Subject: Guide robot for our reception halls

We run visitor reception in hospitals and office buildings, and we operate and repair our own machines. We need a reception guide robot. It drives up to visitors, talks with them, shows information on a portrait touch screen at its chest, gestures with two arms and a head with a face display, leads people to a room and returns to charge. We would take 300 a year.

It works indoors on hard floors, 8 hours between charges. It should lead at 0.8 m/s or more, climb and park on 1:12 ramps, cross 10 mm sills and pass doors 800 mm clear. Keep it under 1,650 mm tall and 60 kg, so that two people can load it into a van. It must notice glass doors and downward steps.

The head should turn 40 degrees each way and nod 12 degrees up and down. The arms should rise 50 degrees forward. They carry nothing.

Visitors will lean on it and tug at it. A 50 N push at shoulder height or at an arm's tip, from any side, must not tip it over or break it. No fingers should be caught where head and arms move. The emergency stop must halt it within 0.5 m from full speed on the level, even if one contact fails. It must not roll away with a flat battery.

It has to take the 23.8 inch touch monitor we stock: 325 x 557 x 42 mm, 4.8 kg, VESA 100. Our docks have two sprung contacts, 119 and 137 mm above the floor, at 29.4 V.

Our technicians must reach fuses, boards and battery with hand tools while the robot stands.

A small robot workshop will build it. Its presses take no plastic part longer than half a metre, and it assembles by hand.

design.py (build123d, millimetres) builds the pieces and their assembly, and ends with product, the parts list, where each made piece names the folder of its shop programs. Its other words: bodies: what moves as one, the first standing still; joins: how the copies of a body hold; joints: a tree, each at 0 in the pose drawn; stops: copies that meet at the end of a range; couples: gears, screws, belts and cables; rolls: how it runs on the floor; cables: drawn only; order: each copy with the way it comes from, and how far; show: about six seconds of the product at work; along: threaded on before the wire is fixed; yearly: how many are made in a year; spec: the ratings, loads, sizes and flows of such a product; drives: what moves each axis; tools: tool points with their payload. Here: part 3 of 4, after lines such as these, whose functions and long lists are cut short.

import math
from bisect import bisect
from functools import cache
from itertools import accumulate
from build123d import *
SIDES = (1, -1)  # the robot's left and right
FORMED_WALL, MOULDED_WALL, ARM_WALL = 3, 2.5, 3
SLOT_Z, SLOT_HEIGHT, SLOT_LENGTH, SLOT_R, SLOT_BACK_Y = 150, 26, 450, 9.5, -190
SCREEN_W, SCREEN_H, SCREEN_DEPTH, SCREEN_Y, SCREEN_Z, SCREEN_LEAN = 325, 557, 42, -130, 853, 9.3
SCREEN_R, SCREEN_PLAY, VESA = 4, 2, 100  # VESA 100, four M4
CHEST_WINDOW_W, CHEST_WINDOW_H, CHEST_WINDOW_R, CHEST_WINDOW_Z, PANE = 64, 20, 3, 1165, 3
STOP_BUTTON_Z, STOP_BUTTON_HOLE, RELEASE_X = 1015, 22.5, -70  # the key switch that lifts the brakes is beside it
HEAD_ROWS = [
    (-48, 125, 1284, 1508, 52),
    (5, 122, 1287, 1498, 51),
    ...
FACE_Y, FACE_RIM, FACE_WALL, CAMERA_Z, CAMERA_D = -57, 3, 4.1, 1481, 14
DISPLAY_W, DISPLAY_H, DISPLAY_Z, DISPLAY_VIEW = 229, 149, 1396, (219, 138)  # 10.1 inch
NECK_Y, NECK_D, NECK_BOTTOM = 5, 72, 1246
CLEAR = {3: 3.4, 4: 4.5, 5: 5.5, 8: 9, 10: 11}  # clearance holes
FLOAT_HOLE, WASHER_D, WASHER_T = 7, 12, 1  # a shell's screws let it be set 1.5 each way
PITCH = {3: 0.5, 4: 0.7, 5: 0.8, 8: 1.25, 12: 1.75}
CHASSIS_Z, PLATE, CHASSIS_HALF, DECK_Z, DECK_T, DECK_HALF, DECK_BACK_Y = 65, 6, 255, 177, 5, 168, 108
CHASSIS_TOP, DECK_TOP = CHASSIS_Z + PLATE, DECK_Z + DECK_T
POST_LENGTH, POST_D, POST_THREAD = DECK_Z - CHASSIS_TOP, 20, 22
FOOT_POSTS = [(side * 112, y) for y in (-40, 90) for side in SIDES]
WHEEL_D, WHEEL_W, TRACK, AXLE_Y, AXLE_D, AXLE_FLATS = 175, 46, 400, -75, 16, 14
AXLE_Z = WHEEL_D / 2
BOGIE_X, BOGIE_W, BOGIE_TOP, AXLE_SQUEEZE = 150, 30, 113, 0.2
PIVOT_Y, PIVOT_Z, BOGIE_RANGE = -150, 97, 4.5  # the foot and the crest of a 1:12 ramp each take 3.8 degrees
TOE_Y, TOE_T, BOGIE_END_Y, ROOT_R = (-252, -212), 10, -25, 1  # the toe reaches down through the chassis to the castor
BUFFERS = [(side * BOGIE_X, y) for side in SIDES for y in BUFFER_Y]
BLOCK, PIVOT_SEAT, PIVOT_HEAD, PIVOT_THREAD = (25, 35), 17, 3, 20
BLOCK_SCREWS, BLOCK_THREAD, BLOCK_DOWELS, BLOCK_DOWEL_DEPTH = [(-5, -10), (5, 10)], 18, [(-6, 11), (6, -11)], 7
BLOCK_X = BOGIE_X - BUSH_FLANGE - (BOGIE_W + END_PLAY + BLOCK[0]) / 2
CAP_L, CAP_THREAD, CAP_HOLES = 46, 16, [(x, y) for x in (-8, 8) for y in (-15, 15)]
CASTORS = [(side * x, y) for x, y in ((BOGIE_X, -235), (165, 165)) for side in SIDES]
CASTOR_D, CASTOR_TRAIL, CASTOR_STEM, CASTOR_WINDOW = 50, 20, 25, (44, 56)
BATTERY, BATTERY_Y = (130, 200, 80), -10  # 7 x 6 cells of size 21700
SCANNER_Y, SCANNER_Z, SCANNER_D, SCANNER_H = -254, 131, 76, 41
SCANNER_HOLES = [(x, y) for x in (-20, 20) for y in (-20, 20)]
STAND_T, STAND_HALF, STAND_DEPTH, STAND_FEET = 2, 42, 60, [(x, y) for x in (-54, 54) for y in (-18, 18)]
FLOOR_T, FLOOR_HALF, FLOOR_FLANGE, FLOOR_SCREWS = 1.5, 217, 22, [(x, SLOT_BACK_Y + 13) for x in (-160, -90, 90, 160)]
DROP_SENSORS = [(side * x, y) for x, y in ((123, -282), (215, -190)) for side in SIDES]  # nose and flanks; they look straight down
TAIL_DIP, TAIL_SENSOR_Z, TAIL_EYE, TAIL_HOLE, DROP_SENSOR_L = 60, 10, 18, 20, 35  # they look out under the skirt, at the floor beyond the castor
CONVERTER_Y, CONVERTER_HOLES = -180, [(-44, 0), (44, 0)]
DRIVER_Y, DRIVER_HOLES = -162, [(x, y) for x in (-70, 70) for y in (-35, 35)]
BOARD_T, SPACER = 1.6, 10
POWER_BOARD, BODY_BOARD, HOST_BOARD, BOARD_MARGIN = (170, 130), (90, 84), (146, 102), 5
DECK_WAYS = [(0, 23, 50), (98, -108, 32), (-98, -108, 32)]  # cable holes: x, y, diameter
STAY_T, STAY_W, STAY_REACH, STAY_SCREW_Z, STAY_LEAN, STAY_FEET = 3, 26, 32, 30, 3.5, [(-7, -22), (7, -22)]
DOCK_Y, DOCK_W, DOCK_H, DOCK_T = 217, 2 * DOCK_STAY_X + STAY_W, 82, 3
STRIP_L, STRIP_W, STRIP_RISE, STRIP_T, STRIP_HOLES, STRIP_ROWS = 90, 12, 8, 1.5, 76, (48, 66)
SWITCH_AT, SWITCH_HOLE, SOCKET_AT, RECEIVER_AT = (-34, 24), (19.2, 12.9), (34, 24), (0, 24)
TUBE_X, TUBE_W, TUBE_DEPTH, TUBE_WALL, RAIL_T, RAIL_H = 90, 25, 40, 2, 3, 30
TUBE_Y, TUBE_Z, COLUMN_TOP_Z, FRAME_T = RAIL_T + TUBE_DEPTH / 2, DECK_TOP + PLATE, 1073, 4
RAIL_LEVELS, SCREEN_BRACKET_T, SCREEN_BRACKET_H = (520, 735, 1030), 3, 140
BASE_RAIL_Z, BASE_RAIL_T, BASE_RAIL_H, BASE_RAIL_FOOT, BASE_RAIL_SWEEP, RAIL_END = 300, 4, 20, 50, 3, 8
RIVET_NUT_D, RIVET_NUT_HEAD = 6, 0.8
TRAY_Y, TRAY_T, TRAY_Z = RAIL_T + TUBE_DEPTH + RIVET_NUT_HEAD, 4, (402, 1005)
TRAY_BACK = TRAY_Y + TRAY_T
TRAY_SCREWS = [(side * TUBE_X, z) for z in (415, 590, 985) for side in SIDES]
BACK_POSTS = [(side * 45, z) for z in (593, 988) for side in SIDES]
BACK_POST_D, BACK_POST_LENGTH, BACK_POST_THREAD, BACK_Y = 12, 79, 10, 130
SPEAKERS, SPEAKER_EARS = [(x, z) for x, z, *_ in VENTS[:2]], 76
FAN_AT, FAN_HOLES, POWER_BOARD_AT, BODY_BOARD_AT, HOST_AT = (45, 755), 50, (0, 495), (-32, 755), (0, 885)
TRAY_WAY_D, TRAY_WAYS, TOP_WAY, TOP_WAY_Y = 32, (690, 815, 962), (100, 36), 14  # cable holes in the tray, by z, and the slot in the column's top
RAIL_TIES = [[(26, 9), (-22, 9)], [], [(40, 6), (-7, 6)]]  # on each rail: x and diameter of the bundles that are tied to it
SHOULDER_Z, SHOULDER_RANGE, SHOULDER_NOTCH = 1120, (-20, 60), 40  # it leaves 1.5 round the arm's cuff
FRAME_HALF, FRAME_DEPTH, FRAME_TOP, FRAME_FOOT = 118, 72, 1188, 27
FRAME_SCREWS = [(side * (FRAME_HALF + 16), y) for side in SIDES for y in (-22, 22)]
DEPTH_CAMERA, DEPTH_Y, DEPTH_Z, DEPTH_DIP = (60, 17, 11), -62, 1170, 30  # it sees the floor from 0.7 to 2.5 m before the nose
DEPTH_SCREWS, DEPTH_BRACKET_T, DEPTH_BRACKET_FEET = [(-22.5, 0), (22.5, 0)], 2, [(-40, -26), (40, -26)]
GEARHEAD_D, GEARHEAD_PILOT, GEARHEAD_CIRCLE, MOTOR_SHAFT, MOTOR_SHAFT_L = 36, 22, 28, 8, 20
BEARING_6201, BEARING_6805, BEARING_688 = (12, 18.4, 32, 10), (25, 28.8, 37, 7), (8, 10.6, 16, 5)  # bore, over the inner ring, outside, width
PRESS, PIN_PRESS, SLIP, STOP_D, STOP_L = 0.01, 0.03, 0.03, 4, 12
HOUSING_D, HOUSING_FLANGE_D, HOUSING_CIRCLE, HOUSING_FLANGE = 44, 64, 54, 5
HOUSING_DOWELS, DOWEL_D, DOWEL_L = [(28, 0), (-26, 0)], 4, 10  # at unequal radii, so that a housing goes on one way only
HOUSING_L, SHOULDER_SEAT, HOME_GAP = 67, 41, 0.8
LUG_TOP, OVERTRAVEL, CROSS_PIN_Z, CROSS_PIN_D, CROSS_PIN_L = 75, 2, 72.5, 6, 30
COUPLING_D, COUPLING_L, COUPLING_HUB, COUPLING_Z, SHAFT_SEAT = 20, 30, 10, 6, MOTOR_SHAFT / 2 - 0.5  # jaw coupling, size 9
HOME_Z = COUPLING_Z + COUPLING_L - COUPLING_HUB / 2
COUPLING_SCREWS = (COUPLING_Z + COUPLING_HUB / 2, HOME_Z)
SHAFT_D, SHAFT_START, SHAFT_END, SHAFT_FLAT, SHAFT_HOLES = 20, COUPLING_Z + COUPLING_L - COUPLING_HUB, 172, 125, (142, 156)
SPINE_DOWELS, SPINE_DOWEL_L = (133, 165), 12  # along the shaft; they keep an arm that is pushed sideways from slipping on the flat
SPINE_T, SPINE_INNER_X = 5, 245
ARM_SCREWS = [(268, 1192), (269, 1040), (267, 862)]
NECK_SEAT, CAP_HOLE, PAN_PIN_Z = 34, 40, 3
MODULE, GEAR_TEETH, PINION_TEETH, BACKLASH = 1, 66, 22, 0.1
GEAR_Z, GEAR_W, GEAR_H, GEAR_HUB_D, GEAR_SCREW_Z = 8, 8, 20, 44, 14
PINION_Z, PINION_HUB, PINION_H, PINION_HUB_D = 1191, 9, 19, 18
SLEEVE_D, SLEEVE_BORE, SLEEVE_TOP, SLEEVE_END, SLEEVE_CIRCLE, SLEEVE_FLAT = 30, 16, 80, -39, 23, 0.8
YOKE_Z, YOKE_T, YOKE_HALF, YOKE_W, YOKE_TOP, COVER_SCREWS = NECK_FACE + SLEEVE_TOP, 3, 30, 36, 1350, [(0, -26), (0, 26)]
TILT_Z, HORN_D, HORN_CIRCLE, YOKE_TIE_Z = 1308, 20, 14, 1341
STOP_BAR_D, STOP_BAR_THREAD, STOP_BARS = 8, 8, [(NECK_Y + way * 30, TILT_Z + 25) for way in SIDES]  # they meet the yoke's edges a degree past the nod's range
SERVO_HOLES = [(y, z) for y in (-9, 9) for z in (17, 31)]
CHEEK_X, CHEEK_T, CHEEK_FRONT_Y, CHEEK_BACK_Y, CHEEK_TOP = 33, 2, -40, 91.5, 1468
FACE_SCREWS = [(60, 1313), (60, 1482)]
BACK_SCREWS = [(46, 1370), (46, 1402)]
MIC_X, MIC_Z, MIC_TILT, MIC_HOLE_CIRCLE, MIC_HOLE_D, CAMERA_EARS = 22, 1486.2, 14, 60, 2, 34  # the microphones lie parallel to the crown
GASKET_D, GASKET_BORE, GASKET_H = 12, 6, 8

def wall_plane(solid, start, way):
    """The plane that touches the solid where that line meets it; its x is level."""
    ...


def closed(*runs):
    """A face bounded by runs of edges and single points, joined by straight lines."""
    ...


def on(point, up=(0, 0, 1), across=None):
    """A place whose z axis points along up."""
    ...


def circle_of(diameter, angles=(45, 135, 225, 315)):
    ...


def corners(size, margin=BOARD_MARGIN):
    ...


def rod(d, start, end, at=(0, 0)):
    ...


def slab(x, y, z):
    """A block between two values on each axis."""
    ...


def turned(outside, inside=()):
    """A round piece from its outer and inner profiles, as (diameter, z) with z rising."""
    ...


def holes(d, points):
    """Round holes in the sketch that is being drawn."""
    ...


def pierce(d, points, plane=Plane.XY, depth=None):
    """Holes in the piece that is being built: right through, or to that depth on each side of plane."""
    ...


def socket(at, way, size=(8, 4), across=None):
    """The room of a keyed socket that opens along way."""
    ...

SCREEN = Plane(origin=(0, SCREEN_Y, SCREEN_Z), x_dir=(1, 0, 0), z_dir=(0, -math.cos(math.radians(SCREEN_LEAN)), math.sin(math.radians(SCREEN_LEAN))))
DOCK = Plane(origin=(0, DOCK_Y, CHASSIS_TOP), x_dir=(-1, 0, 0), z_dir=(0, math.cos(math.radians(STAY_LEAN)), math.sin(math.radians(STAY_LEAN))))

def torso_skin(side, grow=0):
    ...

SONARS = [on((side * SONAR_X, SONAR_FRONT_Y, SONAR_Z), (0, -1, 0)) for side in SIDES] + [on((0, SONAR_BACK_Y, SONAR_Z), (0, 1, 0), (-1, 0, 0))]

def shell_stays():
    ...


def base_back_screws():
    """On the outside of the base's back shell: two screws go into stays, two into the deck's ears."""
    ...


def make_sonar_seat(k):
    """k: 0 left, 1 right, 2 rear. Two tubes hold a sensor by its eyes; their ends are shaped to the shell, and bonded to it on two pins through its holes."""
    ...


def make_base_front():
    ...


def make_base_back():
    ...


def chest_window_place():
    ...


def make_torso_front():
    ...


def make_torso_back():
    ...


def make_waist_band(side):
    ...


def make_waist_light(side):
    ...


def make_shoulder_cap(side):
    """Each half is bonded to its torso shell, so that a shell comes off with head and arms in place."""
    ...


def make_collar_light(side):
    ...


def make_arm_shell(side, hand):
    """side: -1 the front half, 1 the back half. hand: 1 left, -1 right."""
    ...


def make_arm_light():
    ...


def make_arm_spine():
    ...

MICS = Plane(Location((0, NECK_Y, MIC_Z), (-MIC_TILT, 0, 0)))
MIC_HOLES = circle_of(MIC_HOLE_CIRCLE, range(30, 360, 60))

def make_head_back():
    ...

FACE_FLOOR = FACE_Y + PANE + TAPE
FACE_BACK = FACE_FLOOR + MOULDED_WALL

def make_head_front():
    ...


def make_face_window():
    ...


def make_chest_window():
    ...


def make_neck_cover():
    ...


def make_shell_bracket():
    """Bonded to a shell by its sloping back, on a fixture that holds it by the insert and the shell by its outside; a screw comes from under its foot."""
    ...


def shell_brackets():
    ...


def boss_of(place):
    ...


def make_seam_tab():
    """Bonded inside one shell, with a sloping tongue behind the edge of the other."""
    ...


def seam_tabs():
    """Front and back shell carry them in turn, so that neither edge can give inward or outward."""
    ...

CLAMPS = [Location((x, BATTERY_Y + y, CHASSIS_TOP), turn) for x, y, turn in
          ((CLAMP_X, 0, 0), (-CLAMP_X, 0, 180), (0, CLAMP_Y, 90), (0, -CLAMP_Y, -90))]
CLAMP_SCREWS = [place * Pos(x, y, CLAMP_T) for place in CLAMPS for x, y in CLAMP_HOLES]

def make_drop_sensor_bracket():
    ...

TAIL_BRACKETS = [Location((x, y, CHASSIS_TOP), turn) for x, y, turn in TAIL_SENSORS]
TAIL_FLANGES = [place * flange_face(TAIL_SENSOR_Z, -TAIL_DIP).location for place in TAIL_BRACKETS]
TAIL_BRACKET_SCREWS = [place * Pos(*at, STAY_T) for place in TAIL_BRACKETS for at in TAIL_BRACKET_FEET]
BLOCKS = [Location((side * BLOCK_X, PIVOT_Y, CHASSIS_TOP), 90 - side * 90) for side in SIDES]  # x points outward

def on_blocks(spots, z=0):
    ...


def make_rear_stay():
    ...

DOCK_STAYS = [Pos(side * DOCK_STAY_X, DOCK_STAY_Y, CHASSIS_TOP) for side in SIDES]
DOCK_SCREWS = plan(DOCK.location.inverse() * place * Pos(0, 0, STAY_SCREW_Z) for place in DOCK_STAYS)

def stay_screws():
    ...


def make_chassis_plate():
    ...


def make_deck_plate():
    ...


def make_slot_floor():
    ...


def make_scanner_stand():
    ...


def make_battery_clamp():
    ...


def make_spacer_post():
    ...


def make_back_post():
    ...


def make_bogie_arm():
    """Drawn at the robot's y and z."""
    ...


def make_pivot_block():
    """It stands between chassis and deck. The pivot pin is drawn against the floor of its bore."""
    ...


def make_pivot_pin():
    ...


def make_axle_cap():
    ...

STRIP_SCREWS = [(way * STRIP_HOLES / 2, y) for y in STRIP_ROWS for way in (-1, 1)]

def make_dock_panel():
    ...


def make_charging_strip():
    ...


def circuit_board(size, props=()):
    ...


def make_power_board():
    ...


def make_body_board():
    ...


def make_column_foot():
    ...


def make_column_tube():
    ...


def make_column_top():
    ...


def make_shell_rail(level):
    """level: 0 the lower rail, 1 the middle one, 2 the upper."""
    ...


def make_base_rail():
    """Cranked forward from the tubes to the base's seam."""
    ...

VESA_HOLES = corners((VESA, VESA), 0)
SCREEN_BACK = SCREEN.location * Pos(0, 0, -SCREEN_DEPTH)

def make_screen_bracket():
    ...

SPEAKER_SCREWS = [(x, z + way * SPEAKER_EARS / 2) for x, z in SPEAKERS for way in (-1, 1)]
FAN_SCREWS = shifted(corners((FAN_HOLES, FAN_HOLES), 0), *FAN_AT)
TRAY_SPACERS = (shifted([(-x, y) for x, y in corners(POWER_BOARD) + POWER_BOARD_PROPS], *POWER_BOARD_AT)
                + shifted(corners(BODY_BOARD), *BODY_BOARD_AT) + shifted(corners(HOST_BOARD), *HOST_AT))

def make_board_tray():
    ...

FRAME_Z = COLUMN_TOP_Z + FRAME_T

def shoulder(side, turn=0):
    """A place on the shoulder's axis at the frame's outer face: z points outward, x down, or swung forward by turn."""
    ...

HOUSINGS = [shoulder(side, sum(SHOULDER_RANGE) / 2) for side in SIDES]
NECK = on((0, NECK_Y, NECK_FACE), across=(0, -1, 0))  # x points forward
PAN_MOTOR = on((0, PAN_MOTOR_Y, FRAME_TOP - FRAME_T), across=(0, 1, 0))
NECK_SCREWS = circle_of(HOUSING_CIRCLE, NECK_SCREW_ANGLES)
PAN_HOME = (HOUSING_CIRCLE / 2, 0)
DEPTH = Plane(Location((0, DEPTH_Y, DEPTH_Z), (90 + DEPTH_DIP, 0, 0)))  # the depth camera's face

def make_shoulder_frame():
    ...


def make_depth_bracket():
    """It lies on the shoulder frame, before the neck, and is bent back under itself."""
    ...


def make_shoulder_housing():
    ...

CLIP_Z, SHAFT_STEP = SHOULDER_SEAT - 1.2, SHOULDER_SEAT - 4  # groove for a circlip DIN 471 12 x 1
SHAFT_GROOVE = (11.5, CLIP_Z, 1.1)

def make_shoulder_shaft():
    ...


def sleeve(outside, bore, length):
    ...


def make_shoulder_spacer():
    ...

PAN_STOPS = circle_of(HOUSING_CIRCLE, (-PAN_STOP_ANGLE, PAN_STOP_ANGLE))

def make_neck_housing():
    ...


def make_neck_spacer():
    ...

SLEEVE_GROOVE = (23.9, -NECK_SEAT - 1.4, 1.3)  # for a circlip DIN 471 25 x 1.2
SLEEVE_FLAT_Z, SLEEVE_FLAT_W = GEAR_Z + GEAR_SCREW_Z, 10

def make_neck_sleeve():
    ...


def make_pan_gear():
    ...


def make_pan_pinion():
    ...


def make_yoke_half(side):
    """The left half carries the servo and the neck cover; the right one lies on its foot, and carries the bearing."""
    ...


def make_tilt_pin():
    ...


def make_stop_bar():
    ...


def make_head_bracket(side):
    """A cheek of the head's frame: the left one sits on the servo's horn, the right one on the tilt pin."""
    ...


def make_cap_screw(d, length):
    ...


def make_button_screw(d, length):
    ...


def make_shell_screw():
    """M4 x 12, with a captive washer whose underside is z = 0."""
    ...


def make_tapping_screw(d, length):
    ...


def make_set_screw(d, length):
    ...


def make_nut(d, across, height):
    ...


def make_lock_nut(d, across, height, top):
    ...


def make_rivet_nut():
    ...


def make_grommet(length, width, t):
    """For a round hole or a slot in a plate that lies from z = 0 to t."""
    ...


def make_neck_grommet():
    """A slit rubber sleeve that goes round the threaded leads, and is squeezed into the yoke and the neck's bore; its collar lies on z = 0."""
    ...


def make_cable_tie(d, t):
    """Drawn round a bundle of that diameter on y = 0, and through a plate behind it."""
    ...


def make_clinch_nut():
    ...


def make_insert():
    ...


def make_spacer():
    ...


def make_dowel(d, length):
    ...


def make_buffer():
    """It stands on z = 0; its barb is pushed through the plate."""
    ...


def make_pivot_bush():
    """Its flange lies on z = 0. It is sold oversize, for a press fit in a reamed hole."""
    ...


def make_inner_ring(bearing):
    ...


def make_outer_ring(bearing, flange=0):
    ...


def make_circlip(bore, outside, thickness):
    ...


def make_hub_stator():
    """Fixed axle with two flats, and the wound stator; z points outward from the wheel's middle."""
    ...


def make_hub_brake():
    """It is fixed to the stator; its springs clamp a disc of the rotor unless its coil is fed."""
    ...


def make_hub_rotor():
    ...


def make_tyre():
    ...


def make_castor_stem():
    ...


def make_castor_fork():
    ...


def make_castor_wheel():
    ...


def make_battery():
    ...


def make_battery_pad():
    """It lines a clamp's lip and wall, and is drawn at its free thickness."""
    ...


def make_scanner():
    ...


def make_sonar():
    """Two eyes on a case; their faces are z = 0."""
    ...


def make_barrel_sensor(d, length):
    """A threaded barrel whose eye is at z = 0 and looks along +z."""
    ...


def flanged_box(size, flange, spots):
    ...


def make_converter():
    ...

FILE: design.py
def make_wheel_driver():
    sockets = [socket((-46, 48, 18), (0, 1, 0), (16, 9)), socket((-26, 48, 18), (0, 1, 0)), *[socket((side * 62, 36, 18), (side, 0, 0), (9, 18)) for side in SIDES]]
    return flanged_box((124, 96, 31), (152, 96), DRIVER_HOLES).cut(*sockets, *[slab((x - 2, x + 2), (-48, 48), (25, 31)) for x in range(-50, 51, 10)])


def make_speaker():
    return flanged_box((58, 58, 70), (58, 90), [(0, -SPEAKER_EARS / 2), (0, SPEAKER_EARS / 2)]) - turned([(20, 60), (50, 70)])


def make_fan():
    with BuildPart() as part:
        with BuildSketch():
            RectangleRounded(60, 60, 4)
            holes(57, [(0, 0)])
            holes(CLEAR[4], corners((FAN_HOLES, FAN_HOLES), 0))
        extrude(amount=25)
        add([rod(28, 0, 22), slab((-29, 29), (-2, 2), (0, 3)), slab((-2, 2), (-29, 29), (0, 3))])
        with Locations((0, 0, 13)), PolarLocations(19, 7):
            Box(15, 1, 17, rotation=(35, 0, 0))
    return part.part


USB_C, HDMI = (9, 3.2), (14, 4.6)  # the sockets' mouths


def make_host():
    with BuildPart() as part:
        add(circuit_board(HOST_BOARD))
        add([slab((-25, 25), (-22, 22), (BOARD_T, 16)), slab((-50, 50), (36, 51), (BOARD_T, 14)), slab((-50, 50), (-51, -38), (BOARD_T, 14))])
        add([slab((x - 1.5, x + 1.5), (-22, 22), (6, 16)) for x in range(-18, 19, 6)], mode=Mode.SUBTRACT)
        add([rod(8, BOARD_T, 50, (side * 62, 0)) for side in SIDES])  # antennas
        add([socket((-x, 51, 8), (0, 1, 0), size) for x, size in ((9, HDMI), (-7, USB_C), (28, USB_C))], mode=Mode.SUBTRACT)
        add([socket((x, -51, 8), (0, -1, 0), (6, 4)) for x in (-8, 0, 8)] + [socket((x, -45, 14), (0, 0, 1)) for x in (-44, 22, 44)], mode=Mode.SUBTRACT)
    return part.part


def make_rocker():
    barbs = [Solid.extrude(closed((side * 9.4, -3, -DOCK_T - 0.05), (side * 10.1, -3, -DOCK_T - 0.05), (side * 9.4, -3, -8)), (0, 6, 0)) for side in SIDES]
    return slab((-9.5, 9.5), (-6.35, 6.35), (-11, 0)).fuse(slab((-10.5, 10.5), (-7.5, 7.5), (0, 2)), slab((-8.3, 8.3), (-5, 5), (2, 4)), slab((-3.9, 3.9), (-2.4, 2.4), (-17.1, -11)), *barbs)


def make_socket():
    return turned([(6.5, -13), (6.5, -8), (8, -8), (8, 0), (10, 0), (10, 2)]) - rod(5.6, -7, 2)


def make_stop_button():
    return turned([(20, -44), (20, -18), (22, -18), (22, 0), (29, 0), (29, 6), (18, 6), (18, 13), (38, 13), (38, 19), (30, 23)])


def make_release_switch():
    """A lock barrel with its keyway; staff keep the key."""
    return turned([(20, -44), (20, -18), (22, -18), (22, 0), (29, 0), (29, 6), (19, 6), (19, 9), (18, 10)]) - slab((-1, 1), (-4, 4), (2, 10))


def make_chest_screen():
    with BuildPart() as part:
        with BuildSketch():
            RectangleRounded(SCREEN_W, SCREEN_H, SCREEN_R)
        extrude(amount=-5)
        with BuildSketch():
            RectangleRounded(SCREEN_W - 8, SCREEN_H - 8, SCREEN_R)
        extrude(amount=-SCREEN_DEPTH)
        Box(296, 527, 1, mode=Mode.SUBTRACT)  # the panel within its bezel
        add([rod(4, -SCREEN_DEPTH, 8 - SCREEN_DEPTH, at) for at in VESA_HOLES], mode=Mode.SUBTRACT)
        add([socket((9, 115, -SCREEN_DEPTH), (0, 0, -1), HDMI), socket((14, -150, -SCREEN_DEPTH), (0, 0, -1))], mode=Mode.SUBTRACT)
    return part.part


def make_depth_camera():
    width, _, depth = DEPTH_CAMERA
    with BuildPart() as part:
        Box(*DEPTH_CAMERA, align=(Align.CENTER, Align.CENTER, Align.MAX))
        pierce(7, [(-20, 0), (0, 0), (20, 0)], depth=1)
        pierce(3, DEPTH_SCREWS, Plane.XY.offset(-depth), 6)
        add(socket((width / 2, 0, -depth / 2), (1, 0, 0), USB_C, (0, 1, 0)), mode=Mode.SUBTRACT)
    return part.part


SHOULDER_MOTOR_L, PAN_MOTOR_L, DRIVE_SOCKET = (38, 58), (30, 50), 16  # gearhead and motor; the sockets from the motor's back


def make_gearmotor(gearhead, motor):
    """A 42 mm stepper with its gearhead in front and its driver behind; the mounting face is z = 0."""
    with BuildPart() as part:
        with BuildSketch(Plane.XY.offset(-gearhead)) as section:
            Rectangle(42, 42)
            chamfer(section.vertices(), 4)
        extrude(amount=-motor)
        add([rod(GEARHEAD_D, -gearhead, 0), rod(GEARHEAD_PILOT, 0, 2)])
        add([rod(MOTOR_SHAFT + 0.1, -12.05, 2), *[rod(3, -7, 0, at) for at in circle_of(GEARHEAD_CIRCLE)]], mode=Mode.SUBTRACT)
        add([socket((0, way * 21, DRIVE_SOCKET - gearhead - motor), (0, way, 0)) for way in SIDES], mode=Mode.SUBTRACT)
    return part.part


def make_gearmotor_shaft():
    return rod(MOTOR_SHAFT, -12, MOTOR_SHAFT_L) - slab((SHAFT_SEAT, 5), (-5, 5), (5, MOTOR_SHAFT_L))


def coupling_jaws(angles, start, end):
    """Sectors of an eighth of a turn about those angles."""
    wedges = [Solid.extrude(closed((0, 0, start), *[(*at, start) for at in circle_of(2 * COUPLING_D, (angle - 22.5, angle + 22.5))]), (0, 0, end - start)) for angle in angles]
    return [wedge & (rod(COUPLING_D, start, end) - rod(MOTOR_SHAFT + 1, start, end)) for wedge in wedges]


def make_coupling_hub():
    with BuildPart() as part:
        add([sleeve(COUPLING_D, MOTOR_SHAFT + 0.02, COUPLING_HUB), *coupling_jaws((45, 225), COUPLING_HUB, COUPLING_L - COUPLING_HUB - 1)])
        pierce(4, [(0, COUPLING_HUB / 2)], Plane.XZ.offset(-COUPLING_D / 2), COUPLING_D / 2)
    return part.part


def make_coupling_spider():
    span = (COUPLING_HUB + 1, COUPLING_L - COUPLING_HUB - 1)
    with BuildPart() as part:
        add([rod(MOTOR_SHAFT + 1, *span), *coupling_jaws((0, 90, 180, 270), *span)])
    return part.part


def make_servo():
    """x runs up the case from the output's axis; the mounting face is z = 0."""
    return slab((-10, 35), (-12.4, 12.4), (-32, 0)).cut(rod(6.1, -6.05, 0), socket((-10, 0, -23), (-1, 0, 0)), *[rod(3, -7, 0, (z, y)) for y, z in SERVO_HOLES])


def make_servo_horn():
    face = CHEEK_X - YOKE_HALF + YOKE_T
    return (rod(6, -6, 0.5) + rod(HORN_D, 0.5, face)).cut(*[rod(3, 0.5, face, at) for at in circle_of(HORN_CIRCLE)])


def make_face_display():
    sockets = [socket((-16, 12, -14), (0, 0, -1), USB_C), socket((14, 24, -14), (0, 0, -1)), socket((0, 16, -14), (0, 0, -1))]
    return slab((-DISPLAY_W / 2, DISPLAY_W / 2), (-DISPLAY_H / 2, DISPLAY_H / 2), (-6, 0)).fuse(slab((-28, 28), (-20, 30), (-14, -6))).cut(*sockets)


def make_camera():
    with BuildPart() as part:
        add([slab((-22, 22), (-8, 8), (-2, 0)), slab((-8, 8), (-8, 8), (0, 7)), rod(CAMERA_D, 7, 13.6)])
        add(rod(7, 12.6, 13.6), mode=Mode.SUBTRACT)
        pierce(CLEAR[3], [(side * CAMERA_EARS / 2, 0) for side in SIDES])
    return part.part


def make_microphones():
    with BuildPart() as part:
        add([rod(MIC_HOLE_CIRCLE + GASKET_D + 2, 0, BOARD_T), *[rod(4, BOARD_T, BOARD_T + 1.5, at) for at in MIC_HOLES]])
        pierce(CLEAR[3], [(side * MIC_X, 0) for side in SIDES])
    return part.part


def make_microphone_gasket():
    """It seals a microphone to its port, and is drawn at its free thickness."""
    return sleeve(GASKET_D, GASKET_BORE, GASKET_H)


# ---------------------------------------------------------------- places
FLIP, BACK, FRONT = Rot(180, 0, 0), (0, 1, 0), (0, -1, 0)
HERE = Location()
WHEELS = [on((side * TRACK / 2, AXLE_Y, AXLE_Z), (side, 0, 0)) for side in SIDES]
DROP_EYES = [Pos(x, y, CHASSIS_Z - 8) * FLIP for x, y in DROP_SENSORS] + [place * Pos(0, 0, TAIL_EYE) for place in TAIL_FLANGES]
CAP_Z = AXLE_Z - AXLE_FLATS / 2 - PLATE
SHOULDERS = [shoulder(side) for side in SIDES]
SHAFTS = [SHOULDERS[0], SHOULDERS[1] * Rot(0, 0, 180)]
SHOULDER_BEARINGS = [place * Pos(0, 0, z) for place in SHOULDERS for z in (HOUSING_L - BEARING_6201[3], SHOULDER_SEAT)]
NECK_BEARINGS = [NECK * Pos(0, 0, z) for z in (-NECK_SEAT, -BEARING_6805[3])]
PINION = Pos(0, 0, PINION_Z - FRAME_TOP + FRAME_T) * PAN_MOTOR * Rot(0, 0, 180 / PINION_TEETH)
SERVO = on((YOKE_HALF - YOKE_T, NECK_Y, TILT_Z), (1, 0, 0))
TILT_BEARING = on((-YOKE_HALF - 1, NECK_Y, TILT_Z), (1, 0, 0))
CAMERA_Y = FACE_BACK + 8


def pivot(side, x, way=1):
    """A place on a bogie's axis, x from the robot's middle; its z points outward, or inward if way is -1."""
    return on((side * x, PIVOT_Y, PIVOT_Z), (side * way, 0, 0))


def tray(at, lift=0):
    """A place on the back of the board tray; its y points up."""
    return on((at[0], TRAY_BACK + lift, at[1]), BACK, (-1, 0, 0))


def dock(at, lift=0):
    return DOCK.location * Pos(*at, lift)


def release_switch(lift=0):
    return wall_plane(torso_skin(1), (RELEASE_X, 300, STOP_BUTTON_Z), FRONT).offset(lift).location


if __name__ == "__main__":
    m3_short, m3, m4_short, m4 = make_button_screw(3, 6), make_button_screw(3, 8), make_button_screw(4, 8), make_button_screw(4, 12)
    m3_long, m4_middle = make_button_screw(3, 10), make_button_screw(4, 10)
    m5, m8, small_tapping = make_cap_screw(5, 20), make_cap_screw(8, 25), make_tapping_screw(2.9, 9.5)
    brackets, under_brackets = shell_brackets(), [PLATE] * 4 + [BASE_RAIL_T] * 2 + [RAIL_T] * 6

    def copies(piece, places):
        return [place * piece for place in places]

    assembly = Compound(children=[
        Pos(0, 0, CHASSIS_Z) * make_chassis_plate(),  # Chassis plate-1
        *copies(make_castor_stem(), [Pos(x, y, CHASSIS_Z) for x, y in CASTORS]),  # Castor stem
        *copies(make_castor_fork(), [Pos(x, y, CHASSIS_Z) for x, y in CASTORS]),  # Castor fork
        *copies(make_castor_wheel(), [on((x, y + CASTOR_TRAIL, CASTOR_D / 2), (1, 0, 0)) for x, y in CASTORS]),  # Castor wheel
        *copies(make_lock_nut(10, 16, 8.4, 11.4), [Pos(x, y, CHASSIS_Z + t) for (x, y), t in zip(CASTORS, (TOE_T, TOE_T, PLATE, PLATE))]),  # Castor nut
        *copies(make_spacer_post(), [Pos(x, y, CHASSIS_TOP) for x, y in FOOT_POSTS]),  # Spacer post
        *copies(m8, [Pos(x, y, CHASSIS_Z) * FLIP for x, y in FOOT_POSTS] + [Pos(x, y, TUBE_Z) for x, y in FOOT_POSTS]),  # Post screw
        *copies(make_pivot_block(), BLOCKS),  # Pivot block
        *copies(make_dowel(DOWEL_D, DOWEL_L), on_blocks(BLOCK_DOWELS, -PLATE)),  # Block dowel
        *copies(m5, [place * FLIP for place in on_blocks(BLOCK_SCREWS, -PLATE)] + on_blocks(BLOCK_SCREWS, POST_LENGTH + DECK_T)),  # Block screw with thread lock
        *copies(make_buffer(), [Pos(x, y, CHASSIS_TOP) for x, y in BUFFERS]),  # Bogie buffer
        *copies(make_bogie_arm(), [Pos(side * BOGIE_X, 0, 0) for side in SIDES]),  # Bogie arm
        *copies(make_pivot_bush(), [pivot(side, BOGIE_X + way * BOGIE_W / 2, way) for side in SIDES for way in SIDES]),  # Pivot bush

        *copies(make_pivot_pin(), [pivot(side, BLOCK_X + BLOCK[0] / 2 - PIVOT_SEAT) for side in SIDES]),  # Pivot pin
        *copies(m8, [pivot(side, BLOCK_X - BLOCK[0] / 2, -1) for side in SIDES]),  # Pivot screw with thread lock
        *copies(make_axle_cap(), [Pos(side * BOGIE_X, AXLE_Y, CAP_Z) for side in SIDES]),  # Axle cap
        *copies(m5, [Pos(side * BOGIE_X + x, AXLE_Y + y, CAP_Z) * FLIP for side in SIDES for x, y in CAP_HOLES]),  # Axle screw with thread lock
        *copies(make_hub_stator(), WHEELS),  # Hub motor stator
        *copies(make_hub_brake(), WHEELS),  # Hub motor brake
        *copies(make_hub_rotor(), WHEELS),  # Hub motor rotor
        *copies(make_tyre(), WHEELS),  # Tyre
        Pos(0, BATTERY_Y, CHASSIS_TOP) * make_battery(),  # Battery-1
        *copies(make_battery_clamp(), CLAMPS),  # Battery clamp
        *copies(make_battery_pad(), CLAMPS),  # Battery pad
        *copies(m4_short, CLAMP_SCREWS),  # Battery clamp screw
        Pos(0, SCANNER_Y, CHASSIS_TOP) * make_scanner_stand(),  # Scanner stand-1
        Pos(0, SCANNER_Y, SCANNER_Z) * make_scanner(),  # Laser scanner-1
        *copies(m3_short, [Pos(x, SCANNER_Y + y, SCANNER_Z - STAND_T) * FLIP for x, y in SCANNER_HOLES]),  # Scanner screw
        *copies(m4_short, [Pos(x, SCANNER_Y + y, CHASSIS_TOP + STAND_T) for x, y in STAND_FEET]),  # Stand screw
        *copies(make_barrel_sensor(12, DROP_SENSOR_L), DROP_EYES),  # Drop sensor
        *copies(make_nut(12, 17, 4), [Pos(x, y, CHASSIS_TOP) for x, y in DROP_SENSORS] + [place * face for place in TAIL_FLANGES for face in (HERE, Pos(0, 0, -STAY_T) * FLIP)]),  # Drop sensor nut
        *copies(make_drop_sensor_bracket(), TAIL_BRACKETS),  # Drop sensor bracket
        *copies(m4_short, TAIL_BRACKET_SCREWS),  # Sensor bracket screw
        Pos(0, CONVERTER_Y, CHASSIS_TOP) * make_converter(),  # Converter-1
        *copies(m4_short, [Pos(x, CONVERTER_Y + y, CHASSIS_TOP + 3) for x, y in CONVERTER_HOLES]),  # Converter screw
        *copies(make_rear_stay(), DOCK_STAYS + shell_stays()),  # Rear stay
        *copies(m4_short, stay_screws()),  # Stay screw
        Pos(0, 0, DECK_Z) * make_deck_plate(),  # Deck plate-1
        Pos(*DECK_WAYS[0][:2], DECK_Z) * make_grommet(DECK_WAYS[0][2], DECK_WAYS[0][2], DECK_T),  # Deck grommet-1
        *[Pos(x, y, DECK_Z) * make_grommet(d, d, DECK_T) for x, y, d in DECK_WAYS[1:]],  # Wheel cable grommet
        Pos(0, 0, SLOT_Z) * make_slot_floor(),  # Slot floor-1
        *copies(m4_short, [Pos(x, y, DECK_Z - FLOOR_T) * FLIP for x, y in FLOOR_SCREWS]),  # Slot floor screw
        Pos(0, DRIVER_Y, DECK_TOP) * make_wheel_driver(),  # Wheel driver-1
        *copies(m4_short, [Pos(x, DRIVER_Y + y, DECK_TOP + 3) for x, y in DRIVER_HOLES]),  # Driver screw
        DOCK.location * make_dock_panel(),  # Dock panel-1
        *copies(m4_short, [dock(at) for at in DOCK_SCREWS]),  # Dock panel screw
        *copies(make_charging_strip(), [dock((0, y)) for y in STRIP_ROWS]),  # Charging strip
        *copies(m3_long, [dock(at, STRIP_T) for at in STRIP_SCREWS]),  # Strip screw
        *copies(make_lock_nut(3, 5.5, 2.4, 4), [dock(at, -DOCK_T) * FLIP for at in STRIP_SCREWS]),  # Strip nut
        dock(SWITCH_AT) * make_rocker(),  # Power switch-1
        dock(SOCKET_AT) * make_socket(),  # Charging socket-1
        dock(SOCKET_AT, -DOCK_T) * FLIP * make_nut(8, 13, 4),  # Socket nut-1
        dock(RECEIVER_AT, 5) * make_barrel_sensor(12, 35),  # Dock receiver-1
        *copies(make_nut(12, 17, 4), [dock(RECEIVER_AT), dock(RECEIVER_AT, -DOCK_T) * FLIP]),  # Dock receiver nut
        HERE * make_base_front(),  # Base front shell-1
        HERE * make_base_back(),  # Base back shell-1
        SONARS[0] * make_sonar_seat(0),  # Left sonar seat-1
        SONARS[1] * make_sonar_seat(1),  # Right sonar seat-1
        SONARS[2] * make_sonar_seat(2),  # Rear sonar seat-1
        *copies(make_sonar(), SONARS),  # Ultrasonic sensor
        *copies(make_shell_bracket(), brackets),  # Shell bracket
        *copies(make_insert(), [boss_of(place) * FLIP for place in brackets]),  # Bracket insert
        *copies(make_shell_screw(), [boss_of(place) * Pos(0, 0, -t) * FLIP for place, t in zip(brackets, under_brackets)]),  # Bracket screw
        *copies(make_shell_screw(), [place.location for place in base_back_screws()] + [tray(at, BACK_Y - 0.08 - TRAY_BACK) for at in BACK_POSTS]),  # Cover screw
        *copies(make_seam_tab(), [place.location for place in seam_tabs()]),  # Seam tab
        Pos(0, 0, DECK_TOP) * make_column_foot(),  # Column foot-1
        *copies(make_column_tube(), [Pos(side * TUBE_X, TUBE_Y, TUBE_Z) for side in SIDES]),  # Column tube
        Pos(0, 0, COLUMN_TOP_Z) * make_column_top(),  # Column top-1
        Pos(0, TOP_WAY_Y, COLUMN_TOP_Z) * make_grommet(*TOP_WAY, FRAME_T),  # Edge strip-1
        *copies(make_rivet_nut(), [tray(at, -TRAY_T - RIVET_NUT_HEAD) for at in TRAY_SCREWS]),  # Rivet nut
        on((0, RAIL_T, RAIL_LEVELS[0]), FRONT) * make_shell_rail(0),  # Lower rail-1
        on((0, RAIL_T, RAIL_LEVELS[1]), FRONT) * make_shell_rail(1),  # Middle rail-1
        on((0, RAIL_T, RAIL_LEVELS[2]), FRONT) * make_shell_rail(2),  # Upper rail-1
        HERE * make_base_rail(),  # Base rail-1
        *[Pos(x, RAIL_T, RAIL_LEVELS[0]) * make_cable_tie(d, RAIL_T) for x, d in RAIL_TIES[0]],  # Bundle tie
        *copies(make_cable_tie(6, RAIL_T), [Pos(x, RAIL_T, RAIL_LEVELS[2]) for x, _ in RAIL_TIES[2]] + [Location((YOKE_T - YOKE_HALF, NECK_Y, YOKE_TIE_Z), -90)]),  # Cable tie
        SCREEN_BACK * make_screen_bracket(),  # Screen bracket-1
        SCREEN.location * make_chest_screen(),  # Chest screen-1
        *copies(m4_short, [SCREEN_BACK * Pos(x, y, -SCREEN_BRACKET_T) * FLIP for x, y in VESA_HOLES]),  # Screen screw
        on((0, TRAY_BACK, 0), FRONT) * make_board_tray(),  # Board tray-1
        *copies(make_grommet(TRAY_WAY_D, TRAY_WAY_D, TRAY_T), [tray((0, z), -TRAY_T) for z in TRAY_WAYS]),  # Tray grommet
        *copies(m4, [tray(at) for at in TRAY_SCREWS]),  # Tray screw
        *copies(make_back_post(), [tray(at) for at in BACK_POSTS]),  # Back post
        *copies(m4, [tray(at, -TRAY_T) * FLIP for at in BACK_POSTS]),  # Back post screw
        *copies(make_spacer(), [tray(at) for at in TRAY_SPACERS]),  # Board spacer
        *copies(m3_short, [tray(at, SPACER + BOARD_T) for at in TRAY_SPACERS]),  # Board screw
        tray(POWER_BOARD_AT, SPACER) * make_power_board(),  # Power board-1
        tray(BODY_BOARD_AT, SPACER) * make_body_board(),  # Body board-1
        tray(HOST_AT, SPACER) * make_host(),  # Host computer-1
        *copies(make_speaker(), [tray(at) for at in SPEAKERS]),  # Speaker
        *copies(m4_short, [tray(at, 3) for at in SPEAKER_SCREWS]),  # Speaker screw
        tray(FAN_AT) * make_fan(),  # Fan-1
        *copies(make_cap_screw(4, 30), [tray(at, 25) for at in FAN_SCREWS]),  # Fan screw
        HERE * make_torso_front(),  # Torso front shell-1
        HERE * make_torso_back(),  # Torso back shell-1
        chest_window_place().location * Pos(0, 0, -PANE) * make_chest_window(),  # Chest window-1
        on((0, BACK_Y, STOP_BUTTON_Z), BACK) * make_stop_button(),  # Emergency stop button-1
        on((0, BACK_Y - FORMED_WALL, STOP_BUTTON_Z), FRONT) * make_nut(22, 26, 5),  # Stop button nut-1
        release_switch() * make_release_switch(),  # Brake release key switch-1
        release_switch(-FORMED_WALL - 0.08) * FLIP * make_nut(22, 26, 5),  # Key switch nut-1
        HERE * make_waist_band(-1),  # Waist band front-1
        HERE * make_waist_band(1),  # Waist band back-1
        HERE * make_waist_light(-1),  # Waist light front-1
        HERE * make_waist_light(1),  # Waist light back-1
        HERE * make_collar_light(-1),  # Collar light front-1
        HERE * make_collar_light(1),  # Collar light back-1
        HERE * make_shoulder_cap(-1),  # Shoulder cap front-1
        HERE * make_shoulder_cap(1),  # Shoulder cap back-1
        Pos(0, 0, FRAME_Z) * make_shoulder_frame(),  # Shoulder frame-1
        *copies(make_cap_screw(4, 8), [Pos(x, y, COLUMN_TOP_Z) * FLIP for x, y in FRAME_SCREWS]),  # Frame screw
        HERE * make_depth_bracket(),  # Depth camera bracket-1
        *copies(m4_short, [Pos(x, y, FRAME_TOP + DEPTH_BRACKET_T) for x, y in DEPTH_BRACKET_FEET]),  # Depth bracket screw
        DEPTH.location * make_depth_camera(),  # Depth camera-1
        *copies(m3_short, [DEPTH.location * Pos(x, y, -DEPTH_CAMERA[2] - DEPTH_BRACKET_T) * FLIP for x, y in DEPTH_SCREWS]),  # Depth camera screw
        *copies(make_gearmotor(*SHOULDER_MOTOR_L), [place * Pos(0, 0, -FRAME_T) for place in SHOULDERS]),  # Shoulder motor
        *copies(make_gearmotor_shaft(), [place * Pos(0, 0, -FRAME_T) * Rot(0, 0, 90) for place in SHAFTS]),  # Shoulder motor shaft
        *copies(m3, [place * Pos(*at) for place in (*SHOULDERS, PAN_MOTOR * Pos(0, 0, FRAME_T)) for at in circle_of(GEARHEAD_CIRCLE)]),  # Motor screw with thread lock
        *copies(make_coupling_hub(), [place * Pos(0, 0, COUPLING_Z) * end for place in SHAFTS for end in (HERE, Location((0, 0, COUPLING_L), (0, 180, 0)))]),  # Coupling hub
        *copies(make_coupling_spider(), [place * Pos(0, 0, COUPLING_Z) for place in SHAFTS]),  # Coupling spider
        *copies(make_set_screw(4, 8), [place * on((0, SHAFT_SEAT + 8, z), BACK) for place in SHAFTS for z in COUPLING_SCREWS]),  # Coupling set screw with thread lock
        *copies(make_shoulder_housing(), HOUSINGS),  # Shoulder housing
        *copies(make_dowel(DOWEL_D, DOWEL_L), [place * Pos(*at, -FRAME_T) for place in HOUSINGS for at in HOUSING_DOWELS]),  # Housing dowel
        *copies(m4_middle, [place * Pos(*at, HOUSING_FLANGE) for place in HOUSINGS for at in circle_of(HOUSING_CIRCLE)] + [NECK * Pos(*at) for at in NECK_SCREWS]),  # Housing screw with thread lock
        *copies(make_outer_ring(BEARING_6201), SHOULDER_BEARINGS),  # Shoulder bearing outer ring
        *copies(make_inner_ring(BEARING_6201), SHOULDER_BEARINGS),  # Shoulder bearing inner ring
        *copies(make_shoulder_spacer(), [place * Pos(0, 0, SHOULDER_SEAT + BEARING_6201[3]) for place in SHOULDERS]),  # Shoulder spacer
        *copies(make_shoulder_shaft(), SHAFTS),  # Shoulder shaft
        *copies(make_circlip(SHAFT_GROOVE[0], 16, 1), [place * Pos(0, 0, CLIP_Z + 0.05) for place in SHOULDERS]),  # Shoulder circlip
        *copies(make_dowel(CROSS_PIN_D, CROSS_PIN_L), [place * on((HOUSING_D / 2 - CROSS_PIN_L, 0, CROSS_PIN_Z), (1, 0, 0)) for place in SHOULDERS]),  # Shoulder cross pin
        *copies(make_barrel_sensor(5, 25), [place * on((0, SHAFT_SEAT + 8 + HOME_GAP, HOME_Z), FRONT) for place in SHAFTS] + [NECK * Pos(*PAN_HOME, PAN_PIN_Z - HOME_GAP)]),  # Home switch
        *copies(make_nut(5, 8, 2.5), [place * on((0, HOUSING_D / 2, HOME_Z), BACK) for place in SHAFTS] + [Pos(0, NECK_Y - PAN_HOME[0], FRAME_TOP - FRAME_T) * FLIP]),  # Home switch nut
        *copies(make_arm_spine(), [HERE, Rot(0, 0, 180)]),  # Arm spine
        *copies(make_dowel(DOWEL_D, SPINE_DOWEL_L), [on((side * (FRAME_HALF + z), SPINE_T / 2, SHOULDER_Z), FRONT) for side in SIDES for z in SPINE_DOWELS]),  # Spine dowel
        *copies(m4, [on((side * (FRAME_HALF + z), SPINE_T / 2, SHOULDER_Z), BACK) for side in SIDES for z in SHAFT_HOLES]),  # Spine screw with thread lock
        HERE * make_arm_shell(-1, 1),  # Left arm front shell-1
        HERE * make_arm_shell(1, 1),  # Left arm back shell-1
        HERE * make_arm_shell(-1, -1),  # Right arm front shell-1
        HERE * make_arm_shell(1, -1),  # Right arm back shell-1
        *copies(make_tapping_screw(4.2, 19), [on((side * x, SPINE_T / 2 + MOULDED_WALL, z), BACK) for side in SIDES for x, z in ARM_SCREWS]),  # Arm screw
        *copies(make_arm_light(), [HERE, Rot(0, 0, 180)]),  # Arm light
        NECK * make_neck_housing(),  # Neck housing-1
        *copies(make_outer_ring(BEARING_6805), NECK_BEARINGS),  # Neck bearing outer ring
        *copies(make_inner_ring(BEARING_6805), NECK_BEARINGS),  # Neck bearing inner ring
        NECK * Pos(0, 0, BEARING_6805[3] - NECK_SEAT) * make_neck_spacer(),  # Neck spacer-1
        NECK * make_neck_sleeve(),  # Neck sleeve-1
        NECK * Pos(0, 0, SLEEVE_GROOVE[1] + 0.05) * make_circlip(SLEEVE_GROOVE[0], 28.6, 1.2),  # Neck circlip-1
        NECK * Pos(0, 0, GEAR_Z) * make_pan_gear(),  # Pan gear-1
        NECK * on((SLEEVE_D / 2 - SLEEVE_FLAT + 8, 0, SLEEVE_FLAT_Z), (1, 0, 0)) * make_set_screw(5, 8),  # Gear set screw with thread lock-1
        *copies(make_dowel(STOP_D, STOP_L), [NECK * Pos(*at, -HOUSING_FLANGE) for at in PAN_STOPS] + [NECK * Pos(*PAN_HOME, PAN_PIN_Z)]),  # Pan stop pin
        PAN_MOTOR * make_gearmotor(*PAN_MOTOR_L),  # Pan motor-1
        PAN_MOTOR * Rot(0, 0, 180 / PINION_TEETH) * make_gearmotor_shaft(),  # Pan motor shaft-1
        PINION * make_pan_pinion(),  # Pan pinion-1
        PINION * on((SHAFT_SEAT + 5, 0, PINION_HUB / 2), (1, 0, 0)) * make_set_screw(4, 5),  # Pinion set screw with thread lock-1
        Pos(0, NECK_Y, NECK_BOTTOM) * make_neck_cover(),  # Neck cover-1
        Pos(0, NECK_Y, YOKE_Z) * make_yoke_half(1),  # Left yoke half-1
        Pos(0, NECK_Y, YOKE_Z) * make_yoke_half(-1),  # Right yoke half-1
        Pos(0, NECK_Y, YOKE_Z + 2 * YOKE_T) * make_neck_grommet(),  # Neck grommet-1
        *copies(make_button_screw(3, 12), [Pos(x, NECK_Y + y, YOKE_Z + 2 * YOKE_T) for x, y in circle_of(SLEEVE_CIRCLE)]),  # Yoke screw with thread lock
        *copies(small_tapping, [Pos(x, NECK_Y + y, YOKE_Z + YOKE_T) for x, y in COVER_SCREWS]),  # Neck cover screw
        SERVO * make_servo(),  # Tilt servo-1
        SERVO * make_servo_horn(),  # Tilt servo horn-1
        *copies(m3, [SERVO * Pos(z, y, YOKE_T) for y, z in SERVO_HOLES]),  # Servo screw with thread lock
        TILT_BEARING * make_outer_ring(BEARING_688, 1),  # Tilt bearing outer ring-1
        TILT_BEARING * make_inner_ring(BEARING_688),  # Tilt bearing inner ring-1
        on((-CHEEK_X, NECK_Y, TILT_Z), (1, 0, 0)) * make_tilt_pin(),  # Tilt pin-1
        on((-CHEEK_X - CHEEK_T, NECK_Y, TILT_Z), (-1, 0, 0)) * m4_short,  # Tilt pin screw with thread lock-1
        HERE * make_head_bracket(1),  # Left head bracket-1
        HERE * make_head_bracket(-1),  # Right head bracket-1
        *copies(make_stop_bar(), [on((-CHEEK_X, y, z), (1, 0, 0)) for y, z in STOP_BARS]),  # Stop bar
        *copies(m4_short, [on((side * (CHEEK_X + CHEEK_T), y, z), (side, 0, 0)) for side in SIDES for y, z in STOP_BARS]),  # Stop bar screw with thread lock
        *copies(m3_short, [on((CHEEK_X + CHEEK_T, NECK_Y + y, TILT_Z + z), (1, 0, 0)) for y, z in circle_of(HORN_CIRCLE)]),  # Horn screw with thread lock
        *copies(make_clinch_nut(), [place for side in SIDES for place in (MICS.location * Pos(side * MIC_X, 0, -CHEEK_T) * FLIP, *[on((side * x, CHEEK_BACK_Y - CHEEK_T, z), FRONT) for x, z in BACK_SCREWS])]),  # Clinch nut
        MICS.location * make_microphones(),  # Microphone array-1
        *copies(m3_short, [MICS.location * Pos(side * MIC_X, 0, BOARD_T) for side in SIDES]),  # Microphone screw
        *copies(make_microphone_gasket(), [MICS.location * Pos(*at, BOARD_T) for at in MIC_HOLES]),  # Microphone gasket
        HERE * make_head_front(),  # Head front shell-1
        on((0, FACE_FLOOR - 0.05, DISPLAY_Z), FRONT) * make_face_window(),  # Face window-1
        on((0, FACE_BACK + 0.05, DISPLAY_Z), FRONT) * make_face_display(),  # Face display-1
        on((0, CAMERA_Y, CAMERA_Z), FRONT) * make_camera(),  # Camera-1
        *copies(small_tapping, [on((side * CAMERA_EARS / 2, CAMERA_Y + 2, CAMERA_Z), BACK) for side in SIDES]),  # Camera screw
        *copies(small_tapping, [on((side * x, CHEEK_FRONT_Y + CHEEK_T, z), BACK) for side in SIDES for x, z in FACE_SCREWS]),  # Face screw
        HERE * make_head_back(),  # Head back shell-1
        *copies(m3_short, [on((side * x, HEAD_ROWS[-1][0], z), BACK) for side in SIDES for x, z in BACK_SCREWS]),  # Head screw
    ])


# ---------------------------------------------------------------- the product
def each(name, *numbers):
    """Copies 1 to n of a piece, or those from the first number to the second."""
    first, last = (1, *numbers)[-2:]
    return [f"{name}-{k}" for k in range(first, last + 1)]


def of(k, *names):
    return [f"{name}-{k}" for name in names]


def put(names, way=(0, 0, 1), travel=40):
    return {"put": [names] if isinstance(names, str) else names, "from": list(way), "travel": travel}


def made(material, finish, names):
    return {name: {"folder": name.lower().replace(" ", "_"), "material": material, "finish": finish} for name in names.split(", ")}


def standard(size, names, **more):
    return {name: {"bought": size, **more} for name in names.split(", ")}


def unit(name, finish, grams, threads=(), **more):
    return {"bought": name, "finish": finish, "grams": grams, **({"threads": list(threads)} if threads else {}), **more}


def thread(d, start, end, at=(0, 0), male=False, pitch=None):
    return {"male": male, "d": d, "pitch": pitch or PITCH[d], "from": [*at, start], "to": [*at, end]}


HUB_MOTOR = "hub servo motor 24 V 250 W, 175 mm tyre, 5 N m, with Hall sensors, 1024 line encoder and spring-applied brake (3 N m, lifts at 24 V 10 W, holds at 12 V)"
COUPLING = "jaw coupling size 9, 20 x 30, bores 8 and 8, 5 N m, 10 at most"
CASTOR = "swivel castor 50 mm, polyurethane wheel, M10 stem, 40 kg"
SHOULDER_MOTOR = "closed-loop stepper motor NEMA 17 24 V 1.2 A 0.3 N m with encoder, RS485 driver and planetary gearbox 20:1"
PAN_GEARMOTOR = "closed-loop stepper motor NEMA 17 24 V 0.8 A 0.18 N m with encoder, RS485 driver and planetary gearbox 5:1"
TILT_SERVO = "bus servo 24 V 30 kg cm with magnetic encoder, RS485"
LIGHT = "flexible LED light strip in polyurethane, amber, 12 V {} W"
WHITE, AMBER = "#f0eeea plastic", "#ffb400 plastic"
GEARHEAD_THREADS = [thread(3, 0, -7, at) for at in circle_of(GEARHEAD_CIRCLE)]

PIECES = {
    **made("ABS", WHITE, "Base front shell, Base back shell, Torso front shell, Torso back shell, Head front shell, Head back shell, Shell bracket, Seam tab"),
    **made("ABS", WHITE, "Left arm front shell, Left arm back shell, Right arm front shell, Right arm back shell"),
    **made("ABS", "#8c837c paint", "Waist band front, Waist band back"),
    **made("ABS", "#cfcac6 paint", "Shoulder cap front, Shoulder cap back, Neck cover"),
    **made("ABS", "black plastic", "Dock panel, Left sonar seat, Right sonar seat, Rear sonar seat"),
    **made("acrylic", "#16161a plastic", "Face window"),  # smoked: the display shines through it
    **made("acrylic", "#3c1e14 plastic", "Chest window"),
    **made("mild steel S235", "black paint", "Chassis plate, Column foot, Column tube, Column top, Base rail, Lower rail, Middle rail, Upper rail, Screen bracket"),
    **made("mild steel S235", "zinc steel", "Axle cap, Scanner stand, Rear stay, Drop sensor bracket, Shoulder frame"),
    **made("stainless steel 304", "stainless steel", "Battery clamp"),
    **made("stainless steel 303", "stainless steel", "Pivot pin, Tilt pin, Pan pinion, Stop bar"),
    **made("alloy steel 42CrMo4", "blackened steel", "Shoulder shaft"),  # from bar that is bought quenched and tempered
    **made("aluminium 5052-H32", "aluminium", "Deck plate, Board tray, Arm spine, Left yoke half, Right yoke half, Left head bracket, Right head bracket, Depth camera bracket"),
    **made("aluminium 5052-H32", "#f0eeea paint", "Slot floor"),
    **made("aluminium 6061-T6", "aluminium", "Spacer post, Back post, Bogie arm, Pivot block, Shoulder housing, Shoulder spacer, Neck housing, Neck spacer, Neck sleeve"),
    **made("brass C360", "brass", "Pan gear"),  # it runs in grease
    **made("brass C260", "nickel", "Charging strip"),
    **made("FR4", "green plastic", "Power board, Body board"),
    **standard("ISO4762 M8x25", "Post screw, Pivot screw with thread lock"),
    **standard("ISO4762 M5x20", "Block screw with thread lock, Axle screw with thread lock"),
    **standard("ISO4762 M4x8", "Frame screw"),
    **standard("ISO4762 M4x30", "Fan screw"),
    **standard("ISO7380 M4x12", "Back post screw, Tray screw, Spine screw with thread lock"),
    **standard("ISO7380 M4x10", "Housing screw with thread lock"),
    **standard("ISO7380 M4x8", "Battery clamp screw, Stand screw, Converter screw, Slot floor screw, Driver screw, Screen screw, Speaker screw, Stop bar screw with thread lock, Tilt pin screw with thread lock"),
    **standard("ISO7380 M4x8", "Stay screw, Sensor bracket screw, Dock panel screw, Depth bracket screw"),
    **standard("ISO7380 M3x12", "Yoke screw with thread lock"),
    **standard("ISO7380 M3x10", "Strip screw"),
    **standard("ISO7380 M3x8", "Motor screw with thread lock, Servo screw with thread lock"),
    **standard("ISO7380 M3x6", "Scanner screw, Board screw, Horn screw with thread lock, Microphone screw, Head screw, Depth camera screw"),
    **standard("TAPPING 2.9x9.5", "Neck cover screw, Camera screw, Face screw"),
    **standard("TAPPING 4.2x19", "Arm screw"),
    **standard("ISO4026 M5x8", "Gear set screw with thread lock"),
    **standard("ISO4026 M4x8", "Coupling set screw with thread lock"),
    **standard("ISO4026 M4x5", "Pinion set screw with thread lock"),
    **standard("ISO7040 M10", "Castor nut"),
    **standard("ISO10511 M3", "Strip nut"),
    **standard("ISO4035 M8x1", "Socket nut"),
    **standard("ISO2338 4x10", "Housing dowel, Block dowel"),
    **standard("CLINCH M3", "Clinch nut"),
    **standard("INSERT M4x8", "Bracket insert"),  # the kind that is moulded in; drawn without its knurl
    **standard("BEARING 6201", "Shoulder bearing outer ring, Shoulder bearing inner ring"),
    **standard("BEARING 6805", "Neck bearing outer ring, Neck bearing inner ring"),
    **standard("JACK 5.5x2.1", "Charging socket"),
    **{name: unit("button head screw M4 x 12 with captive washer 12 x 1", "zinc steel", 2.3, [thread(4, 0, WASHER_T - 12, male=True)]) for name in ("Bracket screw", "Cover screw")},
    **{name: unit("hardened dowel pin ISO 8734 4 m6 x 12", "steel", 1.2, material="bearing steel 100Cr6") for name in ("Pan stop pin", "Spine dowel")},
    "Shoulder cross pin": unit("hardened dowel pin ISO 8734 6 m6 x 30", "steel", 6.6, material="bearing steel 100Cr6"),
    "Rivet nut": unit("steel rivet nut M4, flat head, for a 6 mm hole", "zinc steel", 1.2, [thread(4, -2, -8)]),  # drawn without the collar that is upset behind the wall
    "Pivot bush": unit("flanged bush of oiled sintered bronze 16 x 20 x 12, flange 24 x 2", "bronze", 11, material="sintered bronze"),
    "Bogie buffer": unit("push-in rubber buffer 16 x 6, for a 6 mm hole in 6 mm", "black rubber", 2, material="rubber"),
    "Deck grommet": unit("rubber grommet for a 50 mm hole in 5 mm", "black rubber", 6, material="rubber"),
    "Wheel cable grommet": unit("rubber grommet for a 32 mm hole in 5 mm", "black rubber", 4, material="rubber"),
    "Tray grommet": unit("rubber grommet for a 32 mm hole in 4 mm", "black rubber", 4, material="rubber"),
    "Neck grommet": unit("slit rubber sleeve grommet for a 16 mm hole", "black rubber", 1, material="rubber"),
    "Edge strip": unit("rubber edge strip for 4 mm, 240 long", "black rubber", 9, material="rubber"),  # its ends butt; drawn as a closed ring
    "Bundle tie": unit("cable tie 3.6 x 140", "black plastic", 0.5, material="PA6", flexible=True),
    "Cable tie": unit("cable tie 3.6 x 100", "black plastic", 0.4, material="PA6", flexible=True),
    "Tilt bearing outer ring": unit("flanged ball bearing F688ZZ 8 x 16 x 5", "steel", 3),
    "Tilt bearing inner ring": unit("flanged ball bearing F688ZZ 8 x 16 x 5", "steel", 1),
    "Power switch": unit("snap-in rocker switch 21 x 15, changeover, 30 V 3 A", "black plastic", 5, material="PA6"),
    "Shoulder circlip": unit("circlip DIN 471 12 x 1", "blackened steel", 0.5, material="spring steel", flexible=True),
    "Neck circlip": unit("circlip DIN 471 25 x 1.2", "blackened steel", 1.9, material="spring steel", flexible=True),
    "Board spacer": unit("hexagon spacer M3 x 10, male and female, 4 mm stud", "brass", 2, [thread(3, 0, -TRAY_T, male=True), thread(3, SPACER, SPACER - 6)]),
    "Hub motor stator": unit(HUB_MOTOR, "steel", 1500),
    "Hub motor brake": unit(HUB_MOTOR, "zinc steel", 500),
    "Hub motor rotor": unit(HUB_MOTOR, "dark grey paint", 1100),
    "Tyre": unit(HUB_MOTOR, "black rubber", 400, material="rubber"),

    "Castor stem": unit(CASTOR, "zinc steel", 55, [thread(10, 0, CASTOR_STEM, male=True, pitch=1.5)]),
    "Castor fork": unit(CASTOR, "zinc steel", 75),
    "Castor wheel": unit(CASTOR, "dark grey plastic", 45),
    "Battery": unit("lithium battery pack 25.2 V 30 Ah with 40 A fuse, thermistor, and protection board with RS485 gauge", "blue plastic", 3600),
    "Battery pad": unit("self-adhesive foam tape 40 x 3, 75 long", "dark grey rubber", 1, material="foam"),
    "Microphone gasket": unit("self-adhesive closed-cell foam ring 12 x 6 x 8", "dark grey rubber", 0.1, material="foam"),
    "Laser scanner": unit("laser scanner (lidar) 360 degrees 25 m, USB 5 V 2.5 W", "black plastic", 190, [thread(3, 0, 6, at) for at in SCANNER_HOLES]),
    "Ultrasonic sensor": unit("ultrasonic sensor with two 16 mm eyes, RS485, 12 V 0.2 W", "black plastic", 18),
    "Drop sensor": unit("infrared drop sensor M12, RS485, 12 V 0.2 W", "black plastic", 15, [thread(12, 0, -DROP_SENSOR_L, male=True, pitch=1)]),
    "Home switch": unit("inductive home switch M5, NPN, 12 V 0.1 W", "steel", 5, [thread(5, 0, -25, male=True, pitch=0.5)]),
    "Dock receiver": unit("infrared dock receiver M12, NPN, 12 V 0.1 W", "black plastic", 15, [thread(12, 0, -35, male=True, pitch=1)]),
    **{name: unit("sensor lock nut M12 x 1", "nickel", 3, [thread(12, 0, 4, pitch=1)]) for name in ("Drop sensor nut", "Dock receiver nut")},
    "Home switch nut": unit("sensor lock nut M5 x 0.5", "nickel", 0.5, [thread(5, 0, 2.5, pitch=0.5)]),
    "Depth camera": unit("infrared depth camera 68 x 45 degrees, 0.3 to 3 m, USB 5 V 2 W", "black plastic", 20, [thread(3, -DEPTH_CAMERA[2], 6 - DEPTH_CAMERA[2], at) for at in DEPTH_SCREWS]),
    "Converter": unit("DC converter 24 V to 12 V 10 A", "aluminium", 290),
    "Wheel driver": unit("dual hub motor servo driver 24 V 2 x 15 A, CAN", "black paint", 430),
    "Host computer": unit("Android host computer board 12 V 10 W with amplifier, HDMI and USB-C display links, Wi-Fi and antennas", "green plastic", 220),
    "Chest screen": unit("open-frame touch monitor 23.8 inch 12 V 18 W, VESA 100", "#14161f plastic", 4800, [thread(4, -SCREEN_DEPTH, 8 - SCREEN_DEPTH, at) for at in VESA_HOLES]),
    "Face display": unit("LCD display 10.1 inch with USB-C board and two-port USB hub, 5 V 3 W", "#14161f plastic", 230),
    "Camera": unit("USB camera module 2 megapixel 5 V 1 W", "grey plastic", 10),
    "Microphone array": unit("ring of six microphones, USB 5 V 0.5 W", "green plastic", 20),
    "Speaker": unit("boxed speaker 8 ohm 5 W", "black plastic", 190),
    "Fan": unit("fan 60 x 25, 12 V 1 W", "black plastic", 55),
    "Emergency stop button": unit("emergency stop button 22 mm, latching, 2 NC, 24 V 3 A", "red plastic", 45, [thread(22, 0, -18, male=True, pitch=1.5)]),
    "Brake release key switch": unit("key switch 22 mm, spring return, 1 NO, 24 V 3 A", "black plastic", 55, [thread(22, 0, -18, male=True, pitch=1.5)]),
